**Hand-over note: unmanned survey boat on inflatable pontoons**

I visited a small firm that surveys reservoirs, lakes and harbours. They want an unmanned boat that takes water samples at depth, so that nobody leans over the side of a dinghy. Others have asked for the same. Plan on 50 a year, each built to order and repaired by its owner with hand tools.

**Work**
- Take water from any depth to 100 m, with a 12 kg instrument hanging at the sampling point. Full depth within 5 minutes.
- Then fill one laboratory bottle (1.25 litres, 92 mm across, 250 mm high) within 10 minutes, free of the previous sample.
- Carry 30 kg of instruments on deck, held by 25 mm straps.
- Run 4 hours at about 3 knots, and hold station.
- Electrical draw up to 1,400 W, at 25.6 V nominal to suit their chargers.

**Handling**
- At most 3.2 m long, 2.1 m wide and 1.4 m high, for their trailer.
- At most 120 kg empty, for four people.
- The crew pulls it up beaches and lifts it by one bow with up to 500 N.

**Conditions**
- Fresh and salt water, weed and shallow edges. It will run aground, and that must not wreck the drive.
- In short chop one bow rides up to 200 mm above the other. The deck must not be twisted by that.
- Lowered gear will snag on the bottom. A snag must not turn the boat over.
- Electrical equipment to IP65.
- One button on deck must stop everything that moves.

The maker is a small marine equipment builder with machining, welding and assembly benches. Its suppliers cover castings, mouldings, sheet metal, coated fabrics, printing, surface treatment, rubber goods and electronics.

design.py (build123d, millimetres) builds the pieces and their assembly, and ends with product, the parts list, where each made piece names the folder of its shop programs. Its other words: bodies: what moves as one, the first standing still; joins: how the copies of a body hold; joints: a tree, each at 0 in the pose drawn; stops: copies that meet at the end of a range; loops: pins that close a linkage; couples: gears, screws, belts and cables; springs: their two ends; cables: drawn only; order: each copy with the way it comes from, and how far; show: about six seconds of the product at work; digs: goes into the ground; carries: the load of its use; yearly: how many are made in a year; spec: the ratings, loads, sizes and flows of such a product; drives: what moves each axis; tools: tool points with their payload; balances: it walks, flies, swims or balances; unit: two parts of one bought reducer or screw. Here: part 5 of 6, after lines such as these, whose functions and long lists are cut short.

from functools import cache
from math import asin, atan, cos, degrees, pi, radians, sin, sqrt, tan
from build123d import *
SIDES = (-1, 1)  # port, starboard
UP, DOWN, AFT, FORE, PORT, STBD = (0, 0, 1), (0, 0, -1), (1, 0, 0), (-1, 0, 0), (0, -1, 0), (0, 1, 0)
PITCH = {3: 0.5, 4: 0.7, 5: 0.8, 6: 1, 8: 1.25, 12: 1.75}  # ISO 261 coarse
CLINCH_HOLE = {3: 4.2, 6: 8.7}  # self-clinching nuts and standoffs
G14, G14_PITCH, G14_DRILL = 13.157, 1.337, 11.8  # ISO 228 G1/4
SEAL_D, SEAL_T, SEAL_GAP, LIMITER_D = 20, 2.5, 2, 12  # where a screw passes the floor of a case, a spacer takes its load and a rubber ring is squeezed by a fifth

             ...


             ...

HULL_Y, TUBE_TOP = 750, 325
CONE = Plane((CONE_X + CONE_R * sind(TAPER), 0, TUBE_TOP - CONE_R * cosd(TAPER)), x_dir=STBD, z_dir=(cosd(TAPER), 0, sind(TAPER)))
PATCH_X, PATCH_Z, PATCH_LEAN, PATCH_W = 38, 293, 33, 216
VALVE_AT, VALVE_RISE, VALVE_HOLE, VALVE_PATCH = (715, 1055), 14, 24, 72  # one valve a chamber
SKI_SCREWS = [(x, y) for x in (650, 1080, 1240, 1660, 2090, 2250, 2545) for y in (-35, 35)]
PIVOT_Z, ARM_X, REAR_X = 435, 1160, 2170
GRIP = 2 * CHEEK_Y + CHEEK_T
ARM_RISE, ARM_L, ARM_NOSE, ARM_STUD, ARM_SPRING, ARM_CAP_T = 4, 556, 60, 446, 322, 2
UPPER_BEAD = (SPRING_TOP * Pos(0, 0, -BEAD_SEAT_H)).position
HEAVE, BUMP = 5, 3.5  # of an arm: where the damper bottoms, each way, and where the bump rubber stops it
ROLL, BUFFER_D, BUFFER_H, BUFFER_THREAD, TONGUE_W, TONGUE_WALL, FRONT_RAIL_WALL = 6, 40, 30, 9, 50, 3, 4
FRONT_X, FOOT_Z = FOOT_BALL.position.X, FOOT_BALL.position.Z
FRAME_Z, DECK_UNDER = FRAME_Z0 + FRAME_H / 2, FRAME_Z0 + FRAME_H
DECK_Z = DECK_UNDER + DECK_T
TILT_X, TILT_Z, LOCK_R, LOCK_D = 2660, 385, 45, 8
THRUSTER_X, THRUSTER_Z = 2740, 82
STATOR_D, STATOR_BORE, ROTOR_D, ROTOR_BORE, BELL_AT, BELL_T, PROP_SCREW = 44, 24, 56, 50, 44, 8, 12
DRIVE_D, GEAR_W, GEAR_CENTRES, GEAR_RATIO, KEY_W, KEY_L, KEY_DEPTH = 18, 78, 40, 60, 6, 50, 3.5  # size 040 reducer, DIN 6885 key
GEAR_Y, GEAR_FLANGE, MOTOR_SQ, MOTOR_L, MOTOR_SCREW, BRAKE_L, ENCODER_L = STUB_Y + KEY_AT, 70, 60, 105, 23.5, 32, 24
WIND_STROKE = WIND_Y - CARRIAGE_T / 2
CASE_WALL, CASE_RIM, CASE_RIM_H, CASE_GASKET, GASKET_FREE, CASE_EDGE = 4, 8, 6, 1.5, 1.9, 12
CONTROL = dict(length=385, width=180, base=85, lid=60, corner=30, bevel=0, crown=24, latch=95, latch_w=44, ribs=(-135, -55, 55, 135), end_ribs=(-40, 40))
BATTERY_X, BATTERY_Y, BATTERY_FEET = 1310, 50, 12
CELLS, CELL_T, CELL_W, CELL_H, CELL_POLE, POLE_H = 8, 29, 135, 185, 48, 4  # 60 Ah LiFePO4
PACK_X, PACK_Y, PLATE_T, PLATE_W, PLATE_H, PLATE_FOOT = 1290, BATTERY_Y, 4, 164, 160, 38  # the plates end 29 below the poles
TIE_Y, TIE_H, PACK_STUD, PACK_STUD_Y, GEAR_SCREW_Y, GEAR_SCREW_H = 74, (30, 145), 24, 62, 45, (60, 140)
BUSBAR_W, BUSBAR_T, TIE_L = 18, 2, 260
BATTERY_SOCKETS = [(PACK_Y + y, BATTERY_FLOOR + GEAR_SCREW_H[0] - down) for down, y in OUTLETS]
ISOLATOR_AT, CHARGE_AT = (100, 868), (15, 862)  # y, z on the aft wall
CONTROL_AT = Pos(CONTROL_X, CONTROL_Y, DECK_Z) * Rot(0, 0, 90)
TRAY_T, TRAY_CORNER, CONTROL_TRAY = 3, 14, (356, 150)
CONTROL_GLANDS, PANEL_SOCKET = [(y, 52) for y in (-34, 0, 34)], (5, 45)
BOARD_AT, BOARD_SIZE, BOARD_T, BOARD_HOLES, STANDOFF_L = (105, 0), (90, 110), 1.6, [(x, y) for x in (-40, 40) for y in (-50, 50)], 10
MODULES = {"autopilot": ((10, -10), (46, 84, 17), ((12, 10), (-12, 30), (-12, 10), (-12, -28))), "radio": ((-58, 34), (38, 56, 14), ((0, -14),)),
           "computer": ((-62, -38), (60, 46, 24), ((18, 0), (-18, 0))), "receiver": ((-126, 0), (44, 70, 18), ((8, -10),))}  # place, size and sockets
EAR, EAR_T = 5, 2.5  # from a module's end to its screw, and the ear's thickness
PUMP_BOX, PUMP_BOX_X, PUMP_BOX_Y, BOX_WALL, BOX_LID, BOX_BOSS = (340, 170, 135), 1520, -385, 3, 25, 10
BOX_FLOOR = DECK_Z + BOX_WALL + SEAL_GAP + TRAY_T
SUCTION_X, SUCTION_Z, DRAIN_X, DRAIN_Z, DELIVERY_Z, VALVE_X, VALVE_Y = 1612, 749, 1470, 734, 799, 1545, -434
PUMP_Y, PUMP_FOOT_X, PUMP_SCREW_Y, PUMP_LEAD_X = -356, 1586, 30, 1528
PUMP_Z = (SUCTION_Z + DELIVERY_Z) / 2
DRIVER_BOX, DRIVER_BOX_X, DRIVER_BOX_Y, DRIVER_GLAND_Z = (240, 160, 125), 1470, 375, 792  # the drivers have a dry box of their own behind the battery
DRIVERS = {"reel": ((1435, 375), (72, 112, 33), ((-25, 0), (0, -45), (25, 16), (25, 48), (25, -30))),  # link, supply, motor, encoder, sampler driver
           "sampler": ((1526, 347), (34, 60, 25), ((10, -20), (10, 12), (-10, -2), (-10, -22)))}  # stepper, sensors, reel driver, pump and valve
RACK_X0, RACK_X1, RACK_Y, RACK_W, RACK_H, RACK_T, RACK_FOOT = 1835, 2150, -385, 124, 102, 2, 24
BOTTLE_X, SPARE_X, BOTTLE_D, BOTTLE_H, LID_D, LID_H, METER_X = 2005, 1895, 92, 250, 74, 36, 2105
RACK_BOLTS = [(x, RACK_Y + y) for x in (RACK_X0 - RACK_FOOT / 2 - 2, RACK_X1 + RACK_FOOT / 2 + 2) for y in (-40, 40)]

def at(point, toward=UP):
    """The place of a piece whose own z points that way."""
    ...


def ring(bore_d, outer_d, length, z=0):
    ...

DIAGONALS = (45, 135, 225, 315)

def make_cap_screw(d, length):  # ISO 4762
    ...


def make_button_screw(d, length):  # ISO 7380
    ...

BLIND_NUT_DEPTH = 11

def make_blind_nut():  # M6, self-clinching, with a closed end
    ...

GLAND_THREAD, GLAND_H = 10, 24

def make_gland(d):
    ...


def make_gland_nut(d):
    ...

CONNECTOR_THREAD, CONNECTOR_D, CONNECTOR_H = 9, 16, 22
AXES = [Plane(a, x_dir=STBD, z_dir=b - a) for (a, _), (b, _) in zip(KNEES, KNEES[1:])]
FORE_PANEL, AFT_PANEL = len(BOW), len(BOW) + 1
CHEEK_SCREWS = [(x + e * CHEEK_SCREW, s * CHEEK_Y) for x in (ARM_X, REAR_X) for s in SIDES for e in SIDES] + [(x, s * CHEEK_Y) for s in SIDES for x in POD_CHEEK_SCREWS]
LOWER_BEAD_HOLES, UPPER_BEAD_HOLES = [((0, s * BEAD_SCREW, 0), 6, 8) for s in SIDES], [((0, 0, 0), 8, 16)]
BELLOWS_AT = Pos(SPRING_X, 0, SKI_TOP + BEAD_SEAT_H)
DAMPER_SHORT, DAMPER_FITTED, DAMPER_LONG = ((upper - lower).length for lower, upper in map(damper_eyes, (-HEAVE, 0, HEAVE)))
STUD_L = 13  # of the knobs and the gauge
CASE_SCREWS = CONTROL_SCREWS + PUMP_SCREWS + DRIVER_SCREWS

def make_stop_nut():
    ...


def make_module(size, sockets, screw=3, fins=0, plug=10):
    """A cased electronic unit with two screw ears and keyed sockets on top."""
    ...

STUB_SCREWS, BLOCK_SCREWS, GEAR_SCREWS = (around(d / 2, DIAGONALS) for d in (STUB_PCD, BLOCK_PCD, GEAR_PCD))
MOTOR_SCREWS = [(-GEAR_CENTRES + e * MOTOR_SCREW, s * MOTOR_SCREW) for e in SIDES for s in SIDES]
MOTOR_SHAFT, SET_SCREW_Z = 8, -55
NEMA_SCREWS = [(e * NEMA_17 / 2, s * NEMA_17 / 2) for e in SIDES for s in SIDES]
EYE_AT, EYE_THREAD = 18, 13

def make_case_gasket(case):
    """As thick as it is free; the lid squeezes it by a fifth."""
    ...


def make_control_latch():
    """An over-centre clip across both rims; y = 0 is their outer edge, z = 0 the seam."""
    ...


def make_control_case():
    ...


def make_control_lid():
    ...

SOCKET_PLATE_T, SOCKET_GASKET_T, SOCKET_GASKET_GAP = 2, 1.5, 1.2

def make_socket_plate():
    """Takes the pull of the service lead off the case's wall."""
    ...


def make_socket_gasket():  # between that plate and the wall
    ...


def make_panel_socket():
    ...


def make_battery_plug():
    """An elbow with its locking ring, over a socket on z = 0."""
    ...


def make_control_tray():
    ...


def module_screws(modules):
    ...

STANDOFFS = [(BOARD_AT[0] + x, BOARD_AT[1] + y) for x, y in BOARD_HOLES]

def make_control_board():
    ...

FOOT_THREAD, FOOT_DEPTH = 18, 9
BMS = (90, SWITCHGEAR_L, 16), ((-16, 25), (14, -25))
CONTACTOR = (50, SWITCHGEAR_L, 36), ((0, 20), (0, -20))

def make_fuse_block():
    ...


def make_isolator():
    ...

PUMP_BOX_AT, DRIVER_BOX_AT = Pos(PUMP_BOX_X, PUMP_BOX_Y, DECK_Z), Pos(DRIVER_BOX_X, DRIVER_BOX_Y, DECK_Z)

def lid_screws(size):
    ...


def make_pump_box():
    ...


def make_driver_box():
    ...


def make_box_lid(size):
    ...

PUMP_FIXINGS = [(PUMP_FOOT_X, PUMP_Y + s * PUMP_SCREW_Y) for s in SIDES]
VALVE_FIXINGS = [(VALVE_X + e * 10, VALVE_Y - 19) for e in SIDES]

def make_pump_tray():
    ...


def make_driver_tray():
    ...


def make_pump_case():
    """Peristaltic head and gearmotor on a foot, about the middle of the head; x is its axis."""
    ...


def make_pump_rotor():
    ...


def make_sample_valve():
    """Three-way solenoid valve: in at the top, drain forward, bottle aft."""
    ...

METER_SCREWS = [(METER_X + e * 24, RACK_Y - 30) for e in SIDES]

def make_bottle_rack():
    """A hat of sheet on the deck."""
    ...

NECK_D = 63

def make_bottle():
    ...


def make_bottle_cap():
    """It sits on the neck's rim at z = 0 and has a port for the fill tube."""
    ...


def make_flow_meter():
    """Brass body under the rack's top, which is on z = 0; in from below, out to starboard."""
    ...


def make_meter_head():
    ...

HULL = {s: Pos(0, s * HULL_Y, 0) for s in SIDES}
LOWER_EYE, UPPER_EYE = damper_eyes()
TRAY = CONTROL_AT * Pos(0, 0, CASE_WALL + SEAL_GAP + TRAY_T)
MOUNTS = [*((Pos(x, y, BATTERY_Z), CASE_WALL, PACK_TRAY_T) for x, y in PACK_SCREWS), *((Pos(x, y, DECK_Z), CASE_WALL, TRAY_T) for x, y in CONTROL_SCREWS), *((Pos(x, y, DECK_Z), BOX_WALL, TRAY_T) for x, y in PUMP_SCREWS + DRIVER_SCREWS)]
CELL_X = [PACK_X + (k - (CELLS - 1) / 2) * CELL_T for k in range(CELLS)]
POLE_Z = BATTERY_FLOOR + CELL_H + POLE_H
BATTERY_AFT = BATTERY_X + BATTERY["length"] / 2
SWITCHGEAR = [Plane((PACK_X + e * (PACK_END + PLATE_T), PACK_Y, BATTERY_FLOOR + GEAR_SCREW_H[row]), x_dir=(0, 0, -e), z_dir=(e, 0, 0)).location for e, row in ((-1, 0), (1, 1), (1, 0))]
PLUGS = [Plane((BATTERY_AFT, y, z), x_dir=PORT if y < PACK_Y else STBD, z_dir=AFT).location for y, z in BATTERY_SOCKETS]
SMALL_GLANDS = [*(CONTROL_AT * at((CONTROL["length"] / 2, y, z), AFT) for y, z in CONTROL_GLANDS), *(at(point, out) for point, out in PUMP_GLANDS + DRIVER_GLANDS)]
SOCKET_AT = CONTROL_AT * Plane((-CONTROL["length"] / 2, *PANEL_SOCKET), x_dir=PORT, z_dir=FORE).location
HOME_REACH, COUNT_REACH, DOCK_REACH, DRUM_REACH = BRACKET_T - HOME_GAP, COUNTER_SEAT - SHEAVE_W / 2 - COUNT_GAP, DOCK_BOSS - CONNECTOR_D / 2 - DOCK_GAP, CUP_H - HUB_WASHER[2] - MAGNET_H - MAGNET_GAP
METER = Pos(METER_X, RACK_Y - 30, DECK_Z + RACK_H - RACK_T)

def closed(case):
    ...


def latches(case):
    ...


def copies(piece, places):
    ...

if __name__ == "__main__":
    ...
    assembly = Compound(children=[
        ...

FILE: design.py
        *copies(make_cap_screw(6, 10), [Pos(x, PACK_Y + s * CELL_POLE, POLE_Z + BUSBAR_T) for x in CELL_X for s in SIDES]),  # Pole screw
        SWITCHGEAR[0] * make_module(*BMS, 3, 2, 12),  # Battery management-1
        SWITCHGEAR[1] * make_module(*CONTACTOR),  # Contactor-1
        SWITCHGEAR[2] * make_fuse_block(),  # Fuse block-1
        *copies(make_button_screw(3, 6), [place * Pos(0, s * GEAR_SCREW_Y, EAR_T) for place in SWITCHGEAR for s in SIDES]),  # Switchgear screw
        at((BATTERY_AFT, *ISOLATOR_AT), AFT) * make_isolator(),  # Isolator-1
        at((BATTERY_AFT - CASE_WALL, *ISOLATOR_AT), FORE) * make_stop_nut(),  # Isolator nut-1
        *copies(make_panel_socket(), PLUGS),  # Battery socket
        *copies(make_battery_plug(), PLUGS),  # Battery plug
        at((BATTERY_AFT, *CHARGE_AT), AFT) * make_panel_socket(),  # Charging socket-1
        *copies(make_gland_nut(20), [at((BATTERY_AFT - CASE_WALL, y, z), FORE) for y, z in [*BATTERY_SOCKETS, CHARGE_AT]]),  # Battery socket nut

        CONTROL_AT * make_control_case(),  # Control case-1
        CONTROL_AT * Pos(0, 0, CONTROL["base"]) * make_case_gasket(CONTROL),  # Control gasket-1
        CONTROL_AT * closed(CONTROL) * make_control_lid(),  # Control lid-1
        *copies(make_control_latch(), [CONTROL_AT * place for place in latches(CONTROL)]),  # Control latch
        SOCKET_AT * Pos(0, 0, SOCKET_GASKET_GAP - SOCKET_GASKET_T) * make_socket_gasket(),  # Socket gasket-1
        SOCKET_AT * Pos(0, 0, SOCKET_GASKET_GAP) * make_socket_plate(),  # Socket plate-1
        SOCKET_AT * Pos(0, 0, SOCKET_GASKET_GAP + SOCKET_PLATE_T) * make_panel_socket(),  # Service socket-1
        SOCKET_AT * at((0, 0, -CASE_WALL), DOWN) * make_gland_nut(20),  # Socket nut-1
        TRAY * Pos(0, 0, -TRAY_T) * make_control_tray(),  # Control tray-1
        *copies(ring(3, CLINCH_HOLE[3], STANDOFF_L), [TRAY * Pos(x, y, -TRAY_T) for x, y in STANDOFFS]),  # Standoff
        TRAY * Pos(*BOARD_AT, STANDOFF_L - TRAY_T) * make_control_board(),  # Control board-1
        *copies(make_button_screw(3, 6), [TRAY * Pos(x, y, STANDOFF_L - TRAY_T + BOARD_T) for x, y in STANDOFFS]),  # Board screw
        TRAY * Pos(*MODULES["autopilot"][0]) * make_module(*MODULES["autopilot"][1:]),  # Autopilot-1
        TRAY * Pos(*MODULES["radio"][0]) * make_module(*MODULES["radio"][1:]),  # Radio modem-1
        TRAY * Pos(*MODULES["computer"][0]) * make_module(*MODULES["computer"][1:], 3, 4),  # Payload computer-1
        TRAY * Pos(*MODULES["receiver"][0]) * make_module(*MODULES["receiver"][1:]),  # Satellite receiver-1
        *copies(make_cap_screw(3, 6), [TRAY * Pos(x, y, EAR_T) for x, y in module_screws(MODULES)]),  # Module screw
        *copies(make_blind_nut(), [place * Pos(0, 0, wall + SEAL_GAP + tray) for place, wall, tray in MOUNTS]),  # Tray nut
        *copies(ring(LIMITER_D, SEAL_D, SEAL_T), [place * Pos(0, 0, wall + SEAL_GAP - SEAL_T) for place, wall, tray in MOUNTS]),  # Tray seal
        *copies(ring(6.4, LIMITER_D, CASE_WALL + SEAL_GAP), [place for place, wall, tray in MOUNTS if wall == CASE_WALL]),  # Case spacer
        *copies(ring(6.4, LIMITER_D, BOX_WALL + SEAL_GAP), [place for place, wall, tray in MOUNTS if wall == BOX_WALL]),  # Box spacer
        *copies(make_button_screw(6, 20), [at((x, y, DECK_UNDER), DOWN) for x, y in CASE_SCREWS]),  # Tray screw

        *copies(make_gland(16), SMALL_GLANDS),  # Gland
        *copies(make_gland_nut(16), [place * at((0, 0, -CASE_WALL if k < len(CONTROL_GLANDS) else -BOX_WALL), DOWN) for k, place in enumerate(SMALL_GLANDS)]),  # Gland nut

        PUMP_BOX_AT * make_pump_box(),  # Pump box-1
        PUMP_BOX_AT * Pos(0, 0, PUMP_BOX[2]) * Rot(180, 0, 0) * make_box_lid(PUMP_BOX),  # Pump box lid-1
        DRIVER_BOX_AT * make_driver_box(),  # Driver box-1
        DRIVER_BOX_AT * Pos(0, 0, DRIVER_BOX[2]) * Rot(180, 0, 0) * make_box_lid(DRIVER_BOX),  # Driver box lid-1
        *copies(make_cap_screw(4, 30), [place * Pos(x, y, size[2] - 5) for place, size in ((PUMP_BOX_AT, PUMP_BOX), (DRIVER_BOX_AT, DRIVER_BOX)) for x, y in lid_screws(size)]),  # Lid screw
        PUMP_BOX_AT * Pos(0, 0, BOX_WALL + SEAL_GAP) * make_pump_tray(),  # Pump tray-1
        DRIVER_BOX_AT * Pos(0, 0, BOX_WALL + SEAL_GAP) * make_driver_tray(),  # Driver tray-1
        Pos(SUCTION_X, PUMP_Y, PUMP_Z) * make_pump_case(),  # Pump case-1
        Pos(SUCTION_X, PUMP_Y, PUMP_Z) * make_pump_rotor(),  # Pump rotor-1
        Pos(VALVE_X, VALVE_Y, BOX_FLOOR) * make_sample_valve(),  # Sample valve-1
        Pos(*DRIVERS["reel"][0], BOX_FLOOR) * make_module(*DRIVERS["reel"][1:], 3, 6),  # Reel driver-1
        Pos(*DRIVERS["sampler"][0], BOX_FLOOR) * make_module(*DRIVERS["sampler"][1:], 3, 4),  # Sampler driver-1
        *copies(make_cap_screw(3, 6), [Pos(x, y, BOX_FLOOR + EAR_T) for x, y in PUMP_FIXINGS + VALVE_FIXINGS]),  # Pump tray screw
        *copies(make_cap_screw(3, 6), [Pos(x, y, BOX_FLOOR + EAR_T) for x, y in module_screws(DRIVERS)]),  # Driver screw
        Pos(0, 0, DECK_Z) * make_bottle_rack(),  # Bottle rack-1
        *copies(make_button_screw(6, 10), [Pos(x, y, DECK_Z + RACK_T) for x, y in RACK_BOLTS]),  # Rack screw
        METER * make_flow_meter(),  # Flow meter-1
        METER * make_meter_head(),  # Meter head-1
        *copies(make_button_screw(4, 10), [Pos(x, y, DECK_Z + RACK_H) for x, y in METER_SCREWS]),  # Meter screw
        Pos(BOTTLE_X, RACK_Y, DECK_Z) * make_bottle(),  # Bottle-1
        Pos(BOTTLE_X, RACK_Y, DECK_Z + BOTTLE_H) * make_bottle_cap(),  # Bottle cap-1
    ])


# ================================================================ the product
def each(name, count=1, first=1):
    return [f"{name}-{k}" for k in range(first, first + count)]


def one(name, k=1):
    return f"{name}-{k}"


def share(name, count, k):
    """The k-th set of that many copies, counted from 0."""
    return each(name, count, 1 + k * count)


def made(material, finish, **more):
    return {"folder": None, "material": material, "finish": finish, **more}


def bought(name, finish=None, material=None, grams=None, **more):
    return {"bought": name, **{key: value for key, value in dict(finish=finish, material=material, grams=grams).items() if value}, **more}


def thread(male, d, start, end, pitch=None):
    return {"male": male, "d": d, "pitch": pitch or PITCH[d], "from": list(start), "to": list(end)}


def axial(male, d, z0, z1, pitch=None):
    return [thread(male, d, (0, 0, z0), (0, 0, z1), pitch)]


def inner_threads(points, along, d, depth):
    return [thread(False, d, point, Vector(point) + Vector(along) * depth) for point in points]


def fastener(name):
    """A4. Screws in tapped metal go in with medium threadlocker, which also parts them from the aluminium; the bolts through sleeves take 20 N m."""
    return bought(name, "stainless steel", STAINLESS)


PLATE, SECTION, SHEET, STAINLESS, ACETAL = "aluminium 6061-T6", "aluminium 6063-T6", "aluminium 5052-H32", "stainless steel 316", "acetal (POM)"
SILVER, BLACK, ORANGE, HULL_ORANGE, BEIGE = "aluminium", "#1c1c1f plastic", "#ee7d1c plastic", "#e8603f plastic", "#cfcdb8 plastic"
AIR_SPRING = "single convolution air spring 156 x 78, 45 to 115 high, with bead plates, bump rubber 26 high in 60 Shore A and tyre valve, at 0.2 bar"  # 200 N on 95 cm2; 0.4 bar with the payload
DAMPER_UNIT = "stainless hydraulic damper 20, stroke 19, 3 N s/mm, with end buffers for 3 kN"  # hanging, the hull and the air spring pull it with 0.8 kN
BALL_BEARING = "spherical plain bearing GE17 FW, stainless, PTFE lined"
THRUSTER_BEARING, REEL_BEARING = "sealed stainless ball bearing 698-2RS with ceramic balls", "sealed stainless self-aligning ball bearing 2205-2RS"
THRUSTER_MOTOR = "frameless flooded outrunner motor 24 V 600 W 3000 rpm, potted stator, stainless bell, epoxy-coated magnets"
REDUCER = "worm reducer size 040, 60:1, hollow output 18 with lip seals and built-in friction torque limiter set to 40 N m"
REEL_MOTOR = "brushless motor 24 V 150 W 1500 rpm IP65 with spring-applied 2 N m brake and 1000 line encoder"
WIND_DRIVE = "NEMA 17 IP65 stepper 24 V 1.7 A with lead screw Tr8x2 and flange nut"
PUMP = "reversible peristaltic pump with IP65 gear motor 24 V 20 W, 0.6 l/min at 150 rpm, lifts 8 m"
GAUGE_UNIT, CONNECTOR = "ultrasonic level gauge 24 V (10 to 30 V) 1 W IP68, 0.2 to 2 m, with M6 stud", "panel connector M20 IP68 with flange gasket and elbow plug, 2 x 50 A and 4 signal poles"
METER_UNIT = "brass Hall flow meter 24 V (12 to 36 V) IP65, open collector, 0.1 to 3 l/min"
KNOB_UNIT = "star knob 40 with M6 stud"
BATTERY_CASE, CONTROL_CASE = "IP67 top-loading hard case 426 x 220 x 282 with handle, latches, gasket and pressure valve, drilled", "IP67 hard case 401 x 196 x 147 with gasket and pressure valve, drilled"
RIVET_NUT = bought("blind rivet nut M6, flat head", "stainless steel", STAINLESS, threads=axial(False, 6, -5, -14))
ORDINALS = ("First", "Second", "Third", "Fourth", "Fifth", "Sixth")
BOW_CONES, SEAM_TAPES = [f"{nth} bow cone" for nth in ORDINALS[:FORE_PANEL]], [f"{nth} seam tape" for nth in ORDINALS]

PIECES = {
    **{name: made("fabric", HULL_ORANGE) for name in (*BOW_CONES, "Port fore panel", "Starboard fore panel", "Aft panel")},  # PVC-coated polyester
    "Bow cap": made("PVC", HULL_ORANGE), "Baffle": made("PVC", HULL_ORANGE, flexible=True), "Stern cap": made("PVC", "#a82a22 plastic"), "Bow patch": made("PVC", BLACK), "Keel strip": made("fabric", BLACK), "Sleeve": made("fabric", BLACK),
    **{name: made(SECTION, SILVER) for name in ("Rail", "Arm", "Front beam", "Front leg", "Rear beam", "Rear leg", "Port deck rail", "Starboard deck rail", "Front deck rail", "Rear deck rail", "Bearer", "Cross bearer", "Tongue", "Roll horn", "Post", "Pod tube",
                                                    "Stud spacer", "Arch spacer", "Post spacer", "Keeper spacer", "Bearing spacer")},
    **{name: made(PLATE, SILVER) for name in ("Ski", "Pivot cheek", "Pod cheek", "Arm barrel", "Swivel barrel", "Ball socket", "Centre socket", "Rear foot", "Damper boss", "Damper lug", "Bulkhead", "Pod hanger", "Skeg", "Shoe", "Pod cover", "Motor base", "Bearing block", "Post foot",
                                                  "Torque arm", "Guide rod")},
    **{name: made(SHEET, SILVER) for name in ("Arm cap", "Deck plate", "Port wind bracket", "Starboard wind bracket", "End plate", "Pack tray", "Control tray", "Pump tray", "Driver tray", "Bottle rack")},
    **{name: made(SHEET, "#a09e8e paint") for name in ("Reel flange", "Drive flange", "Drum core")}, "Socket plate": made(SHEET, "#2a2233 paint"), "Socket gasket": made("rubber EPDM", "black rubber"),
    **{name: made(STAINLESS, "stainless steel") for name in ("Pivot sleeve", "King pin", "Foot stud", "Centre stud", "Propeller shaft", "Water stub", "Drive stub", "Intake weight")},
    "Union": made("brass C360", "brass"), "Busbar": made("copper", "tin"),
    **{name: made(ACETAL, "white plastic") for name in ("Pivot bush", "Swivel bush", "Sheave sleeve", "Screw bush")}, "Nozzle": made(ACETAL, BLACK),
    **{name: made("PA12", BLACK) for name in ("Nose cone", "Guard", "Port propeller", "Starboard propeller", "Carriage", "Sheave", "Encoder cup")},
    "Control board": made("FR4", "green"),

    **{name: fastener(size) for size, names in {
        "ISO7380 M8x20": ("Rod screw",), "ISO7380 M6x20": ("Tray screw",), "ISO7380 M6x16": ("Ski screw", "Stub screw", "Tenon screw", "Reducer screw", "Cup screw"), "ISO7380 M6x12": ("Bracket screw",), "ISO7380 M6x10": ("Rack screw", "Pack screw"),
        "ISO7380 M4x10": ("Cover screw", "Meter screw"), "ISO7380 M3x6": ("Board screw", "Switchgear screw"), "ISO10642 M3x12": ("Bush screw",), "ISO10642 M3x8": ("Stepper screw",), "ISO2338 8x10": ("Target",),
        "ISO4762 M12x20": ("Swivel screw",), "ISO4762 M8x110": ("Arch bolt",), "ISO4762 M8x75": ("Post bolt",), "ISO4762 M8x20": ("Ball screw",), "ISO4762 M8x16": ("Spring screw",), "ISO4762 M8x10": ("Buffer screw",),
        "ISO4762 M6x16": ("Cheek screw", "Lug screw", "Anode screw"), "ISO4762 M6x10": ("Bead screw", "Pole screw"),
        "ISO4762 M5x45": ("Keeper bolt",), "ISO7089 M5": ("Keeper washer",), "ISO4762 M5x14": ("Motor screw",),
        "ISO4762 M4x55": ("Nozzle screw",), "ISO4762 M4x30": ("Lid screw",), "ISO4762 M4x12": ("Propeller screw",), "ISO4762 M4x8": ("Controller screw",), "ISO4762 M3x6": ("Module screw", "Pump tray screw", "Driver screw"),
        "ISO4026 M4x4": ("Worm screw",), "DIN 440 washer 6.6 x 22 x 2": ("Hub washer",), "DIN 7349 washer 8.4 x 21 x 4": ("Ball washer",), "spacer 6.4 x 12 x 6": ("Case spacer",), "spacer 6.4 x 12 x 5": ("Box spacer",),
        "TAPPING 4.8x13": ("Deck screw",), "TAPPING 2.9x13": ("Nose screw", "Lead nut screw"), "ROD M5x260": ("Tie rod",), "ISO 7093 large washer 13 x 37 x 3": ("Swivel washer",),
        "ISO7040 M12": ("Pivot nut", "Stud nut"), "ISO7040 M8": ("Arch nut", "Post nut"), "ISO7040 M6": ("Shaft nut", "Pack nut"), "ISO7040 M5": ("Keeper nut", "Tie nut"),
        "ISO7089 M12": ("Pivot washer", "Stud washer"), "ISO7089 M6": ("Thrust washer",), "ISO 7093 large washer 6.4 x 18 x 1.6": ("Pack washer", "Cup washer"), "ISO 7093 large washer 8.4 x 24 x 2": ("Arch washer", "Post washer"),
        "CLINCH M6": ("Deck nut", "Flange nut"), "STUD M6x18": ("Pack stud",), "hinge pin 3 x 72": ("Hinge pin",), "STANDOFF M3x10": ("Standoff",), "DIN 6885 A key 6 x 6 x 50": ("Key",)}.items() for name in names},
    **dict.fromkeys(("Rivet nut", "Knob nut", "Gauge nut", "Torque nut"), RIVET_NUT),
    **dict.fromkeys(("Union screw", "Torque screw"), bought("ISO 7379 shoulder screw 8 x 10, M6", "stainless steel", STAINLESS, threads=axial(True, 6, 0, -11))),
    "Damper screw": bought("ISO 7379 shoulder screw 10 x 12, M8", "stainless steel", STAINLESS, threads=axial(True, 8, 0, -13)),
    "Eye bolt": bought("DIN 580 eye bolt M8", "stainless steel", STAINLESS, threads=axial(True, 8, 0, -EYE_THREAD)),
    "Tray nut": bought("self-clinching blind nut M6, closed end", "stainless steel", STAINLESS, threads=axial(False, 6, -0.9, BLIND_NUT_DEPTH)),
    "Battery foot": bought("hexagon standoff M6 x 12, male and female", "stainless steel", STAINLESS, threads=axial(True, 6, BATTERY_FEET, BATTERY_FEET + FOOT_THREAD) + axial(False, 6, 0, FOOT_DEPTH)),
    "Pivot bolt": bought("ISO 4014 hexagon bolt M12 x 160", "stainless steel", STAINLESS, threads=axial(True, 12, -124, -160)),
    "Tray seal": bought("flat rubber washer 12 x 20 x 2.5, 50 Shore A", "black rubber", "rubber EPDM"), "Cell pad": bought("self-adhesive silicone foam pad 135 x 140 x 3", "dark grey plastic", "foam"),
    "Circlip": bought("DIN 472 circlip 35 x 1.5", "stainless steel", "stainless spring steel 301", flexible=True),
    "Snap ring": bought("snap ring SB 19 x 1", "stainless steel", "stainless spring steel 301", flexible=True),
    "Ball": bought(BALL_BEARING, "stainless steel", "stainless steel 420"), "Ball race": bought(BALL_BEARING, "stainless steel", "stainless steel 420"),
    "Bearing inner ring": bought(REEL_BEARING, "stainless steel", "stainless steel 420", 55), "Bearing outer ring": bought(REEL_BEARING, "stainless steel", "stainless steel 420", 105),
    "Thruster inner ring": bought(THRUSTER_BEARING, "stainless steel", "stainless steel 420", 2), "Thruster outer ring": bought(THRUSTER_BEARING, "stainless steel", "stainless steel 420", 5),
    "Damper body": bought(DAMPER_UNIT, "stainless steel", STAINLESS, 110), "Damper rod": bought(DAMPER_UNIT, "stainless steel", STAINLESS, 55),
    "Roll buffer": bought("rubber buffer 40 x 30 with M8 female thread, 70 Shore A, for 2.5 kN", "black rubber", "rubber NR", 65, threads=axial(False, 8, 0, BUFFER_THREAD)), "Anode": bought("zinc disc anode 32 x 12", "zinc steel", "zinc"),
    **dict.fromkeys(SEAM_TAPES, bought("PVC-coated polyester seam tape 40 x 1", HULL_ORANGE, "fabric")),
    "Cover seal": bought("ORING 148x3", "black rubber", "rubber EPDM"), "Union seal": bought("ORING 12.5x2", "black rubber", "rubber EPDM"),
    "Air valve": bought("inflatable boat valve with 30 kPa relief, cap and glue-on flange", BLACK, "PVC", 55),
    "Rail plug": bought("ribbed tube plug 100 x 30", BLACK, "LDPE"),
    "Bow handle": bought("webbing handle 50 x 480 with glue-on ends, for 1 kN", BLACK, "fabric"),
    **{name: bought(AIR_SPRING, BLACK, "PA6-GF30", 210, threads=[thread(False, d, point, (*point[:2], depth)) for point, d, depth in holes])
       for name, holes in (("Lower bead plate", LOWER_BEAD_HOLES), ("Upper bead plate", UPPER_BEAD_HOLES))}, "Bellows": bought(AIR_SPRING, "black rubber", "rubber NR", 155), "Bump rubber": bought(AIR_SPRING, "black rubber", "rubber NR"),
    "Knob": bought(KNOB_UNIT, BLACK, "PA6"), "Knob stud": bought(KNOB_UNIT, "stainless steel", STAINLESS, threads=axial(True, 6, 0, -STUD_L)),
    "Stop button": bought("latching emergency stop button 22 mm IP67, 24 V 6 A, normally closed", "#8c2a24 plastic", "PA6", 60, threads=axial(True, 22, 0, -14, 1.5)),
    **dict.fromkeys(("Stop button nut", "Isolator nut"), bought("panel nut M22x1.5", BLACK, "PA6", threads=axial(False, 22, 0, 6, 1.5))),
    "Grommet": bought("rubber grommet 6.4 for a 14 hole", "black rubber", "rubber EPDM"), **dict.fromkeys(("Cable clip", "Loop clip"), bought("bonded cable saddle with tie", BLACK, "PA6")),
    "Hose tie": bought("cable tie 4.8 x 1.3", BLACK, "PA6", flexible=True), "Arm plug": bought("blind grommet for a 14 hole", "#9a9da0 plastic", "rubber EPDM"), "Swivel cap": bought("push-on cap for an M12 socket screw", "black rubber", "rubber EPDM"),
    "Pod connector": bought("in-line connector IP68, 2 x 50 A and 2 signal poles, on a bonded saddle", BLACK, "PA6-GF30", 70),
    "Lock pin": bought("nylon shear pin 8 x 140 with knob and detent", "white plastic", "PA6"),
    "Gauge head": bought(GAUGE_UNIT, BLACK, "PBT-GF30", 130, threads=axial(True, 6, 0, STUD_L)), "Gauge body": bought(GAUGE_UNIT, "white plastic", "PP", 60), "Gauge horn": bought(GAUGE_UNIT, BLACK, "PVC", 30),
    "Thruster stator": bought(THRUSTER_MOTOR, "copper", "electrical steel M270-35A", 300),
    "Thruster rotor": bought(THRUSTER_MOTOR, "stainless steel", "stainless steel 430", 330, threads=inner_threads([(s * PROP_SCREW, 0, BELL_AT + BELL_T) for s in SIDES], DOWN, 4, BELL_T)),
    "Speed controller": bought("reversible brushless speed controller 24 V 40 A with CAN", "#25407a paint", PLATE, 110),
    "Pod gland": bought("cable gland M20x1.5 IP68 for 6 to 12 mm", BLACK, "PA6", threads=axial(True, 20, 0, -GLAND_THREAD, 1.5)),
    "Battery socket": bought(CONNECTOR, BLACK, "PA6-GF30", 30, threads=axial(True, 20, 0, -16, 1.5) + axial(True, 26, 18, 4, 1.5)), "Battery plug": bought(CONNECTOR, BLACK, "PA6-GF30", 40, threads=axial(False, 26, 6, 18, 1.5)),
    "Sounder gland": bought("cable gland M12x1.5 IP68 for 3 to 6 mm", BLACK, "PA6", threads=axial(True, 12, 0, -GLAND_THREAD, 1.5)),
    "Gland": bought("cable gland M16x1.5 IP68 for 5 to 10 mm", "#b4b4ae plastic", "PA6", threads=axial(True, 16, 0, -GLAND_THREAD, 1.5)),
    **dict.fromkeys(("Battery socket nut", "Socket nut"), bought("gland lock nut M20x1.5", BLACK, "PA6", threads=axial(False, 20, 0, 5, 1.5))),
    "Gland nut": bought("gland lock nut M16x1.5", "#b4b4ae plastic", "PA6", threads=axial(False, 16, 0, 5, 1.5)),
    "Vent plug": bought("membrane vent plug M12x1.5 IP68", BLACK, "PA6", threads=axial(True, 12, 0, -GLAND_THREAD, 1.5)),
    "Echo sounder": bought("200 kHz echo sounder 24 V 2 W with CAN, bonded mount", BLACK, "PVC", 220),
    "Hose coil": bought("braided polyurethane hose 10 x 6.5, 107 m", "#121214 plastic", "TPU", 5800),  # 100 m to pay out
    "Hose connector": bought("compression fitting G1/4 with sealing ring and barb, for 10 x 6.5 hose", "brass", "brass CW617N", 26, threads=axial(True, G14, 0, -CONNECTOR_THREAD, G14_PITCH)),
    "Hose tail": bought("swaged hose tail G1/4 with sealing ring, for 10 x 6.5 hose, holds 600 N", "stainless steel", STAINLESS, 48, threads=axial(True, G14, 0, -CONNECTOR_THREAD, G14_PITCH)),
    "Reducer housing": bought(REDUCER, "#8f9499 paint", "aluminium A380", 1450,
                              threads=[t for s in SIDES for t in inner_threads([(x, s * GEAR_W / 2, z) for x, z in GEAR_SCREWS], (0, -s, 0), 6, 15)] + inner_threads([(x, y, -GEAR_FLANGE) for x, y in MOTOR_SCREWS], UP, 5, 10)),
    "Reducer hub": bought(REDUCER, "steel", "steel C45"), "Limiter lining": bought(REDUCER, "dark grey plastic", "phenolic laminate"), "Limiter disc": bought(REDUCER, "steel", "spring steel"),
    "Worm wheel": bought(REDUCER, "bronze", "phosphor bronze"), "Worm": bought(REDUCER, "steel", "case-hardening steel 16MnCr5", 200, threads=inner_threads([(7.5, 0, SET_SCREW_Z)], FORE, 4, 3.5)),
    "Reel stator": bought(REEL_MOTOR, "black paint", PLATE, 950), "Reel rotor": bought(REEL_MOTOR, "steel", "steel C45", 380),
    "Reel brake": bought(REEL_MOTOR, "zinc steel", "mild steel S235", 330), "Reel encoder": bought(REEL_MOTOR, BLACK, "PA6-GF30", 45),
    "Stepper": bought(WIND_DRIVE, "black paint", PLATE, 310, threads=inner_threads([(x, y, 0) for x, y in NEMA_SCREWS], DOWN, 3, 6)),
    "Lead screw": bought(WIND_DRIVE, "stainless steel", "stainless steel 304", 220), "Lead nut": bought(WIND_DRIVE, "brass", "brass CW617N", 14),
    **{name: bought(f"inductive proximity sensor M12 IP68, {sees} mm range, 5 to 30 V", "nickel", "brass CW617N", 25, threads=axial(True, 12, 0, -reach, 1))
       for name, reach, sees in (("Home sensor", HOME_REACH, 4), ("Hose counter", COUNT_REACH, 4), ("Dock sensor", DOCK_REACH, 8))},
    "Drum encoder": bought("contactless magnetic encoder M12 IP68, 1024 lines, two channels, 10 to 36 V", "stainless steel", STAINLESS, 25, threads=axial(True, 12, 0, -DRUM_REACH, 1)),
    "Hub screw": bought("encoder magnet screw M6 x 16", "stainless steel", STAINLESS, threads=axial(True, 6, 0, -16)),
    "Sensor nut": bought("sensor lock nut M12x1", "nickel", "brass CW617N", threads=axial(False, 12, 0, 4, 1)),
    "Sensor hub": bought("six-port M8 sensor hub IP67, four poles a port, bonded", BLACK, "PA6", 100),
    "Battery case": bought(BATTERY_CASE, "#26262b plastic", "PP", 1600), "Battery lid": bought(BATTERY_CASE, "#26262b plastic", "PP", 880), "Battery gasket": bought(BATTERY_CASE, "black rubber", "rubber EPDM"),
    "Control case": bought(CONTROL_CASE, ORANGE, "PP", 640), "Control lid": bought(CONTROL_CASE, ORANGE, "PP", 530), "Control gasket": bought(CONTROL_CASE, "black rubber", "rubber EPDM"),
    "Battery latch": bought(BATTERY_CASE, "#111113 plastic", "PA6"), "Control latch": bought("over-centre case clip 44", ORANGE, "PA6"),
    "Cell": bought("prismatic LiFePO4 cell 3.2 V 60 Ah", "#2b4fa3 plastic", "PP", 1330, threads=inner_threads([(0, s * CELL_POLE, CELL_H + POLE_H) for s in SIDES], DOWN, 6, 11)),
    "Minus lug": bought("insulated cable lug M6 for 16 mm2", "tin", "copper"), "Main fuse": bought("terminal fuse 80 A 58 V with its lug and cover", "tin", "copper", 35),
    "Battery management": bought("battery protection and balancing board 8S 100 A with thermistor", "#b3261e paint", PLATE, 210),
    "Contactor": bought("sealed contactor 100 A, coil 24 V 3 W", BLACK, "PBT-GF30", 260),
    "Fuse block": bought("fuse block 32 V with minus bus: 2 x 40 A and 20 A switched, 20 A and 5 A direct", BLACK, "PBT-GF30", 170),
    "Isolator": bought("battery isolator switch 48 V 100 A IP67", BLACK, "PA6-GF30", 110, threads=axial(True, 22, 0, -14, 1.5)),
    "Service socket": bought("Ethernet socket M20 IP68 with flange gasket and cap", "#b9b4d6 plastic", "PA6", 25, threads=axial(True, 20, 0, -16, 1.5)),
    "Charging socket": bought("keyed two-pole socket M20 IP68, 20 A, with flange gasket and cap", BLACK, "PA6", 30, threads=axial(True, 20, 0, -16, 1.5)),
    "Autopilot": bought("autopilot with inertial sensors and CAN, 5 V 2.5 W", BLACK, "ABS", 70), "Radio modem": bought("900 MHz radio modem with built-in antenna, 5 V 3 W", "#25407a paint", PLATE, 45),
    "Payload computer": bought("fanless logging computer 5 V 3 W", "dark grey paint", PLATE, 95), "Satellite receiver": bought("RTK satellite receiver with patch antenna and compass, 5 V 1 W", "white plastic", "ABS", 60),
    "Pump box": bought("IP66 enclosure 340 x 170 x 135, drilled", BEIGE, "ASA", 560, threads=inner_threads([(x, y, PUMP_BOX[2] - BOX_LID) for x, y in lid_screws(PUMP_BOX)], DOWN, 4, 14)),
    "Pump box lid": bought("lid of the IP66 enclosure 340 x 170, with its seal", BEIGE, "ASA", 270),
    "Driver box": bought("IP66 enclosure 240 x 160 x 125, drilled", BEIGE, "ASA", 400, threads=inner_threads([(x, y, DRIVER_BOX[2] - BOX_LID) for x, y in lid_screws(DRIVER_BOX)], DOWN, 4, 14)),
    "Driver box lid": bought("lid of the IP66 enclosure 240 x 160, with its seal", BEIGE, "ASA", 190),
    "Pump case": bought(PUMP, "#d8dadd plastic", "PC", 520), "Pump rotor": bought(PUMP, "stainless steel", "stainless steel 304", 160),
    "Sample valve": bought("three-way solenoid valve 24 V 5 W IP65 with push-in ports for 8 mm tube", BLACK, "PP", 130),
    "Reel driver": bought("brushless servo driver 24 V 15 A with brake output, RS-485", "black paint", PLATE, 290),
    "Sampler driver": bought("stepper and DC motor driver 24 V 2 x 3 A with valve output, five sensor inputs and an encoder input, RS-485", "black paint", PLATE, 70),
    "Flow meter": bought(METER_UNIT, "brass", "brass CW617N", 290, threads=inner_threads([(x - METER_X, 0, 0) for x, y in METER_SCREWS], DOWN, 4, 10)), "Meter head": bought(METER_UNIT, "#7f9be0 plastic", "PP", 15),
    "Bottle": bought("wide-mouth sample bottle 1.25 l", "#eef1f3 plastic", "HDPE", threads=axial(True, NECK_D, BOTTLE_H, BOTTLE_H - 16, 4)),
    "Bottle cap": bought("vented filling cap 63 with a port for 8 mm tube", "#34348f plastic", "PP", threads=axial(False, NECK_D, 0, -16, 4)),
}
for name, piece in PIECES.items():
    if "folder" in piece:
        piece["folder"] = name.lower().replace(" ", "_")

NAMES = {-1: "port", 1: "starboard"}
N_SKI, N_CHEEK = len(SKI_SCREWS), len(CHEEK_SCREWS)


def put(names, toward=None, travel=0, **more):
    """One step of the order: what is put, and the side from which it comes."""
    return {"put": [names] if isinstance(names, str) else names, **({"from": list(toward), "travel": travel} if toward else {}), **more}


def group(name, *steps):
    return {"group": name, "steps": list(steps)}


def joined(how, first, others):
    return [[first, other, how] for other in ([others] if isinstance(others, str) else others)]


def paired(how, firsts, seconds):
    return [[a, b, how] for a, b in zip(firsts, seconds)]


ARM_UP, ARM_DOWN = (sind(ARM_RISE), 0, cosd(ARM_RISE)), (-sind(ARM_RISE), 0, -cosd(ARM_RISE))
ARM_AHEAD = (-cosd(ARM_RISE), 0, sind(ARM_RISE))
PITCHING, SWIVEL = 5, 2  # the hulls work in the waves, afloat; through the front arch, the bump rubbers, the dampers and the roll buffers end these too
DAMPER_SWING, LATCH_OPEN = 8, 60
bodies, joins, joints, loops, springs, stops, drives, order = {"frame": []}, [], [], [], [], [], [], []

for k, s in enumerate(SIDES):
    side, n, y, out, inboard = NAMES[s], k + 1, s * HULL_Y, (0, s, 0), (0, -s, 0)
    fore_panel, aft_panel, propeller = one(f"{side.title()} fore panel"), one("Aft panel", n), one(f"{side.title()} propeller")
    cones, tapes = ([one(name, n) for name in names] for names in (BOW_CONES, SEAM_TAPES))
    panels = [*cones, fore_panel, aft_panel]
    pins = [n, n + 2, n + 4, n + 6]  # arm, rear, pod, stop
    glands = [*share("Pod gland", 2, k), "Sounder gland-1" if s < 0 else "Vent plug-1"]
    bodies[f"{side} knuckle"] = [*(one(name, n) for name in ("Swivel barrel", "King pin", "Swivel washer", "Swivel screw", "Swivel cap")), *share("Pivot bush", 2, k + 2)]
    bodies[f"{side} hull"] = [*panels, *tapes, *(one(name, n) for name in ("Baffle", "Stern cap", "Bow cap", "Bow patch", "Keel strip", "Bow handle", "Rail", "Sleeve", "Ski", "Bellows", "Bump rubber", "Damper lug")),
                              *share("Lug screw", 2, k), one("Damper screw", 2 * n - 1), *share("Air valve", 2, k), *share("Rail plug", 2, k),
                              *share("Rivet nut", N_SKI, k), *share("Ski screw", N_SKI, k), *share("Pivot cheek", 4, k), *share("Pod cheek", 2, k), *share("Cheek screw", N_CHEEK, k), one("Lower bead plate", n),
                              *share("Bead screw", 2, k), *(one(name, p) for name in ("Pivot sleeve", "Pivot bolt", "Pivot washer", "Pivot nut") for p in pins), one("Pod connector", n), *(["Echo sounder-1"] if s < 0 else [])]
    bodies[f"{side} arm"] = [*(one(name, n) for name in ("Arm", "Arm cap", "Arm plug", "Arm barrel", "Spring screw", "Foot stud", "Stud spacer", "Stud washer", "Stud nut", "Ball", "Ball washer", "Ball screw", "Upper bead plate", "Damper boss")),
                             *share("Pivot bush", 2, k), one("Damper screw", 2 * n)]
    bodies[f"{side} damper rod"], bodies[f"{side} damper body"] = [one("Damper rod", n)], [one("Damper body", n)]
    bodies[f"{side} pod"] = [*(one(name, n) for name in ("Pod tube", "Bulkhead", "Skeg", "Shoe", "Anode", "Anode screw", "Pod cover", "Cover seal", "Speed controller", "Motor base", "Bearing spacer", "Snap ring", "Guard", "Nozzle", "Thruster stator", "Nose cone")), *glands, *share("Pivot bush", 2, k + 4),
                             *(copy for name in ("Cover screw", "Nozzle screw") for copy in share(name, 4, k)), *(copy for name in ("Pod hanger", "Controller screw", "Thruster outer ring", "Nose screw") for copy in share(name, 2, k))]
    bodies[f"{side} propeller"] = [propeller, *(one(name, n) for name in ("Thruster rotor", "Propeller shaft", "Thrust washer", "Shaft nut")), *share("Propeller screw", 2, k), *share("Thruster inner ring", 2, k)]
    bodies[f"{side} lock pin"] = [one("Lock pin", n)]
    hangers = share("Pod hanger", 2, k)
    joins += [*paired("glue", tapes, panels), *paired("glue", tapes, panels[1:]), [one("Bow cap", n), cones[0], "glue"], [one("Baffle", n), fore_panel, "glue"], [one("Stern cap", n), aft_panel, "glue"],  # 2.4 N/mm at the relief pressure, on laps of 20 or more
              *joined("glue", one("Bow patch", n), cones), [one("Bow handle", n), fore_panel, "glue"], *(j for name in ("Keel strip", "Sleeve") for j in joined("glue", one(name, n), [fore_panel, aft_panel])), *paired("glue", [fore_panel, aft_panel], share("Air valve", 2, k)),
              [one("Lower bead plate", n), one("Bump rubber", n), "glue"], *joined("glue", one("Rail", n), one("Sleeve", n)), *joined("press", one("Rail", n), share("Rail plug", 2, k)), *joined("crimp", one("Rail", n), share("Rivet nut", N_SKI, k)),
              *joined("weld", one("Arm", n), [one("Arm barrel", n), one("Arm cap", n), one("Damper boss", n)]),  # TIG, as all aluminium seams
              *joined("press", one("Arm barrel", n), share("Pivot bush", 2, k)), *joined("press", one("Swivel barrel", n), share("Pivot bush", 2, k + 2)), *paired("press", hangers, share("Pivot bush", 2, k + 4)),
              *joined("weld", one("Front leg", n), ["Front beam-1", one("Ball socket", n)]), *joined("weld", one("Rear leg", n), ["Rear beam-1", one("Rear foot", n)]), *joined("press", one("Rear foot", n), share("Swivel bush", 2, k)),
              *joined("weld", one("Pod tube", n), [one("Bulkhead", n), one("Skeg", n), *hangers]),  # no seam runs within 45 of the cover's seat
              *joined("weld", one("Motor base", n), [one("Skeg", n), one("Shoe", n)]), *joined("press", one("Motor base", n), share("Thruster outer ring", 2, k)), [one("Motor base", n), one("Snap ring", n), "snap"],  # the base is warmed to 100 C for its bearings
              [one("Motor base", n), one("Thruster stator", n), "glue"], *joined("glue", one("Propeller shaft", n), [one("Thruster rotor", n), *share("Thruster inner ring", 2, k)]),  # retaining compound
              *paired("glue", ["Deck plate-1", "Deck plate-1", "Rear beam-1", one("Rear leg", n)], share("Cable clip", 4, k)), [one("Ski", n), one("Pod connector", n), "glue"]]
    joints += [{"name": f"{side} swivel", "type": "hinge", "on": "frame", "moves": f"{side} knuckle", "at": [REAR_X, y, PIVOT_Z], "axis": UP, "range": [-SWIVEL, SWIVEL], "holds_by": "load"},
               {"name": f"{side} pitch", "type": "hinge", "on": f"{side} knuckle", "moves": f"{side} hull", "at": [REAR_X, y, PIVOT_Z], "axis": STBD, "range": [-PITCHING, PITCHING], "holds_by": "load"},
               {"name": f"{side} suspension", "type": "hinge", "on": f"{side} hull", "moves": f"{side} arm", "at": [ARM_X, y, PIVOT_Z], "axis": STBD, "range": [-BUMP, HEAVE], "holds_by": "load"},
               {"name": f"{side} damper swing", "type": "hinge", "on": f"{side} hull", "moves": f"{side} damper rod", "at": list(LOWER_EYE + (0, y, 0)), "axis": STBD, "range": [-DAMPER_SWING, DAMPER_SWING], "holds_by": "load"},
               {"name": f"{side} damper", "type": "slide", "on": f"{side} damper rod", "moves": f"{side} damper body", "at": list(UPPER_EYE + (0, y, 0)), "axis": list((UPPER_EYE - LOWER_EYE).normalized()),
                "range": [DAMPER_SHORT - DAMPER_FITTED, DAMPER_LONG - DAMPER_FITTED], "holds_by": "load"},
               {"name": f"{side} lock", "type": "slide", "on": f"{side} hull", "moves": f"{side} lock pin", "at": [TILT_X + LOCK_R, y, TILT_Z], "axis": out, "range": [0, GRIP + 15], "comes_out": True},
               {"name": f"{side} tilt", "type": "hinge", "on": f"{side} hull", "moves": f"{side} pod", "at": [TILT_X, y, TILT_Z], "axis": PORT, "range": [0, 90], "after": {f"{side} lock": GRIP + 15}, "holds_by": [one("Lock pin", n), hangers[k]]},
               {"name": f"{side} propeller", "type": "hinge", "on": f"{side} pod", "moves": f"{side} propeller", "at": [THRUSTER_X, y, THRUSTER_Z], "axis": (-s, 0, 0)}]
    loops += [{"between": ["front arch", f"{side} arm"], "at": [FRONT_X, y, FOOT_Z], "type": "ball"}, {"between": [f"{side} damper body", f"{side} arm"], "at": list(UPPER_EYE + (0, y, 0)), "axis": STBD}]
    stops += [{"joint": f"{side} suspension", "at": HEAVE, "between": [one("Damper rod", n), one("Damper body", n)]},
              {"joint": f"{side} suspension", "at": -BUMP, "between": [one("Bump rubber", n), one("Upper bead plate", n)]},
              {"joint": "arch.lean", "at": -s * ROLL, "between": [one("Roll buffer", n), "Front deck rail-1"]}, {"joint": "level wind", "at": s * WIND_STROKE, "between": ["Carriage-1", one(f"{side.title()} wind bracket")]}]
    springs.append({  # it is the air in the bellows that presses
        "copy": one("Bellows", n), "from": [f"{side} hull", list((HULL[s] * BELLOWS_AT).position)], "to": [f"{side} arm", list(UPPER_BEAD + (0, y, 0))]})
    drives.append({"joint": f"{side} propeller", "by": [one("Thruster stator", n), one("Thruster rotor", n)], "rated": 1.9, "peak": 2.8, "speed": 18000, "brake": False})
    order += [
        group(f"{side} rail", put(one("Rail", n)), put(share("Rivet nut", N_SKI, k), UP, 30), put(one("Rail plug", 2 * n - 1), FORE, 30), put(one("Rail plug", 2 * n), AFT, 30)),
        group(f"{side} ski", put(one("Ski", n)), put([*share("Pivot cheek", 4, k), *share("Pod cheek", 2, k), one("Damper lug", n)], UP, 80), put(share("Cheek screw", N_CHEEK, k) + share("Lug screw", 2, k), DOWN, 30),
              put([one(name, n) for name in ("Lower bead plate", "Bump rubber", "Bellows", "Upper bead plate")], UP, 150), put(share("Bead screw", 2, k), DOWN, 30)),
        group(f"{side} arm", put(one("Arm barrel", n)), put(one("Arm", n), ARM_AHEAD, 60), put(one("Arm cap", n), DOWN, 90), put(one("Damper boss", n), STBD, 110),
              *(put(one("Pivot bush", 2 * k + 1 + j), (0, e, 0), 30) for j, e in enumerate(SIDES)),
              put(one("Pivot sleeve", pins[0]), out, 130), put(one("Stud spacer", n), ARM_UP, 50), put(one("Foot stud", n), ARM_UP, 80), put(one("Stud washer", n), ARM_DOWN, 40), put(one("Stud nut", n), ARM_DOWN, 40)),
        group(f"{side} knuckle", put(one("Swivel barrel", n)), *(put(one("Pivot bush", 2 * k + 5 + j), (0, e, 0), 30) for j, e in enumerate(SIDES)), put(one("Pivot sleeve", pins[1]), out, 130), put(one("King pin", n), UP, 40)),
        group(f"{side} rotor", put(one("Thruster rotor", n)), put(one("Propeller shaft", n), AFT, 110)),
        group(f"{side} cover", put(one("Pod cover", n)), put(one("Cover seal", n), FORE, 30), put(one("Speed controller", n), FORE, 40), put(share("Controller screw", 2, k), FORE, 50)),
        group(f"{side} pod", put(one("Pod tube", n)), put(one("Bulkhead", n), AFT, 130), put(hangers, UP, 60), put(one("Skeg", n), DOWN, 30), put(one("Motor base", n), DOWN, 30), put(one("Shoe", n), DOWN, 30),
              put(one("Anode", n), PORT, 90), put(one("Anode screw", n), PORT, 90), *(put(one("Pivot bush", 2 * k + 9 + j), (0, e, 0), 60) for j, e in enumerate(SIDES)),
              put(one("Pivot sleeve", pins[2]), out, 150), put(glands, FORE, 110), put(f"@{side} cover", AFT, 80), *(put(one("Cover screw", 4 * k + 1 + j), (0, cosd(a), sind(a)), 130) for j, a in enumerate(DIAGONALS)),
              *(step for j, follower in enumerate(("Bearing spacer", "Snap ring"), 1) for step in (put([one(f"Thruster {which} ring", 2 * k + j) for which in ("inner", "outer")], AFT, 110), put(one(follower, n), AFT, 110))),
              put(one("Guard", n), AFT, 110),
              put(one("Thruster stator", n), AFT, 90), put(f"@{side} rotor", AFT, 120),
              put(one("Thrust washer", n), FORE, 110), put(one("Shaft nut", n), FORE, 110), put(propeller, AFT, 90), put(share("Propeller screw", 2, k), AFT, 60),
              put(one("Nozzle", n), AFT, 130),
              *(put(one("Nozzle screw", 4 * k + 1 + j), (0, cosd(a), sind(a)), 130) for j, a in enumerate(DIAGONALS)),
              put(one("Nose cone", n), FORE, 70), put(one("Nose screw", 2 * n - 1), STBD, 80), put(one("Nose screw", 2 * n), PORT, 80)),
        # each ring seam is rolled down over a horn that reaches in through the open aft end; the baffle shuts one chamber at the fore panel's mouth, the rigid stern cap the other
        group(f"{side} nose", put(cones[0]), put(one("Bow cap", n), AXES[0].z_dir, 200)),
        group(f"{side} bow", put(cones[-1]), *(step for j in reversed(range(FORE_PANEL - 1)) for step in (put(tapes[j], in_place="wound"), put(cones[j] if j else f"@{side} nose", -AXES[j].z_dir, 80)))),
        group(f"{side} hull", put(fore_panel), put(tapes[-2], in_place="wound"), put(f"@{side} bow", -AXES[FORE_PANEL - 1].z_dir, 80), put(one("Baffle", n), CONE.z_dir, 160),
              put(tapes[-1], in_place="wound"), put(aft_panel, CONE.z_dir, 80), put(one("Stern cap", n), CONE.z_dir, 80),
              put(one("Bow patch", n), (-sind(PATCH_LEAN), 0, -cosd(PATCH_LEAN)), 300), put(one("Keel strip", n), DOWN, 250), put(one("Bow handle", n), UP, 250),
              put(share("Air valve", 2, k), (0, s * cosd(VALVE_RISE), sind(VALVE_RISE)), 120), put(f"@{side} rail", UP, 120), put(one("Sleeve", n), UP, 200), put(f"@{side} ski", UP, 120), put(share("Ski screw", N_SKI, k), UP, 160),
              *([put("Echo sounder-1", DOWN, 200)] if s < 0 else []), put([one("Pod connector", n), one("Pivot sleeve", pins[3])], UP, 150),
              put(f"@{side} arm", UP, 150), put(one("Spring screw", n), ARM_UP, 120), put(one("Arm plug", n), ARM_UP, 120), put(f"@{side} knuckle", UP, 150), put(f"@{side} pod", AFT, 250),
              put([one("Pivot bolt", p) for p in pins], out, 280), put([one("Pivot washer", p) for p in pins], inboard, 120), put([one("Pivot nut", p) for p in pins], inboard, 120), put(one("Lock pin", n), out, 260),
              put([one("Damper body", n), one("Damper rod", n)], path=[[24, 0, 32], [0, 140, 0]]), put(one("Damper screw", 2 * n - 1), PORT, 260), put(one("Damper screw", 2 * n), STBD, 160))]

bodies |= {
    "front arch": ["Front beam-1", *each("Front leg", 2), *each("Ball socket", 2), *each("Ball race", 2), *each("Circlip", 2), *each("Roll horn", 2), *each("Roll buffer", 2), *each("Buffer screw", 2),
                   "Centre stud-1", *(one(name, 3) for name in ("Stud washer", "Stud nut", "Ball", "Ball washer", "Ball screw"))],
    "drum": ["Drum core-1", "Reel flange-1", "Drive flange-1", *each("Flange nut", 8), "Hose coil-1", "Hose tie-1", "Water stub-1", "Drive stub-1", *each("Stub screw", 8), *each("Union seal", 2), "Key-1", "Hose connector-1",
             *each("Bearing inner ring", 2), "Reducer hub-1", "Worm wheel-1", *each("Limiter lining", 2), "Limiter disc-1", "Hub washer-1", "Hub screw-1"],  # up to the limiter's torque the wheel turns with its hub
    "reel rotor": ["Worm-1", "Worm screw-1", "Reel rotor-1"], "lead screw": ["Lead screw-1"],
    "carriage": ["Carriage-1", "Lead nut-1", *each("Lead nut screw", 2), "Target-1", *each("Sensor nut", 2), "Sheave sleeve-1", *each("Keeper spacer", 2), *each("Keeper washer", 4), *each("Keeper bolt", 2), *each("Keeper nut", 2), "Hose counter-1", "Dock sensor-1", *each("Loop clip", 2, 2)],
    "sheave": ["Sheave-1", *each("Target", 4, 2)], "intake": ["Intake weight-1", "Hose tail-1", "Eye bolt-1"], "pump rotor": ["Pump rotor-1"],
    "battery lid": ["Battery lid-1"], "aft latch": ["Battery latch-1"], "fore latch": ["Battery latch-2"]}
joins += [
    *(j for end in ("Front deck rail-1", "Rear deck rail-1") for j in joined("weld", end, ["Port deck rail-1", "Starboard deck rail-1", *each("Bearer", 2)])),
    *joined("weld", "Tongue-1", ["Front deck rail-1", "Centre socket-1"]), *joined("weld", "Front beam-1", each("Roll horn", 2)), *(j for bearer in each("Bearer", 2) for j in joined("weld", bearer, each("Cross bearer", 2))),
    *paired("snap", [*each("Ball socket", 2), "Centre socket-1"], each("Circlip", 3)),  # each race lies between its circlip and a shoulder
    *joined("press", "Deck plate-1", each("Deck nut", 8)), *joined("crimp", "Port deck rail-1", each("Knob nut", 2)), *joined("crimp", "Starboard deck rail-1", each("Knob nut", 2, 3)),
    *paired("crimp", ["Rear beam-1", "Post-2"], ["Gauge nut-1", "Torque nut-1"]),
    *joined("glue", "Deck plate-1", ["Sensor hub-1", "Loop clip-1"]), ["Keel strip-1", "Echo sounder-1", "glue"], ["Hose tie-1", "Drive flange-1", "tie"], *paired("glue", each("End plate", 2), each("Cell pad", 2)),
    *joined("weld", "Drum core-1", ["Reel flange-1", "Drive flange-1"]), *joined("press", "Reel flange-1", each("Flange nut", 4)), *joined("press", "Drive flange-1", each("Flange nut", 4, 5)),
    *paired("press", ["Water stub-1", "Drive stub-1"], each("Bearing inner ring", 2)), *paired("glue", each("Bearing block", 2), each("Bearing outer ring", 2)),  # retaining compound that a hand puller parts
    *paired("press", each("Swivel screw", 2), each("Swivel cap", 2)), *paired("weld", each("Post", 2), each("Post foot", 2)), ["Carriage-1", "Sheave sleeve-1", "press"], *joined("glue", "Carriage-1", ["Target-1", *each("Loop clip", 2, 2)]), *joined("glue", "Sheave-1", each("Target", 4, 2)),
    *joined("press", "Pack tray-1", each("Pack stud", 4)), *joined("press", "Control tray-1", each("Standoff", 4)),
    *(j for k, tray in enumerate(("Pack", "Control", "Pump", "Driver")) for j in joined("press", one(f"{tray} tray"), share("Tray nut", 4, k))),
    *joined("press", "Battery case-1", each("Hinge pin", 2)), *joined("press", "Control case-1", each("Hinge pin", 2, 3)),
    *(j for half in ("case", "lid") for j in joined("clamp", one(f"Control {half}"), each("Control latch", 2))),
    ["Bottle-1", "Deck plate-1", "rests"]]
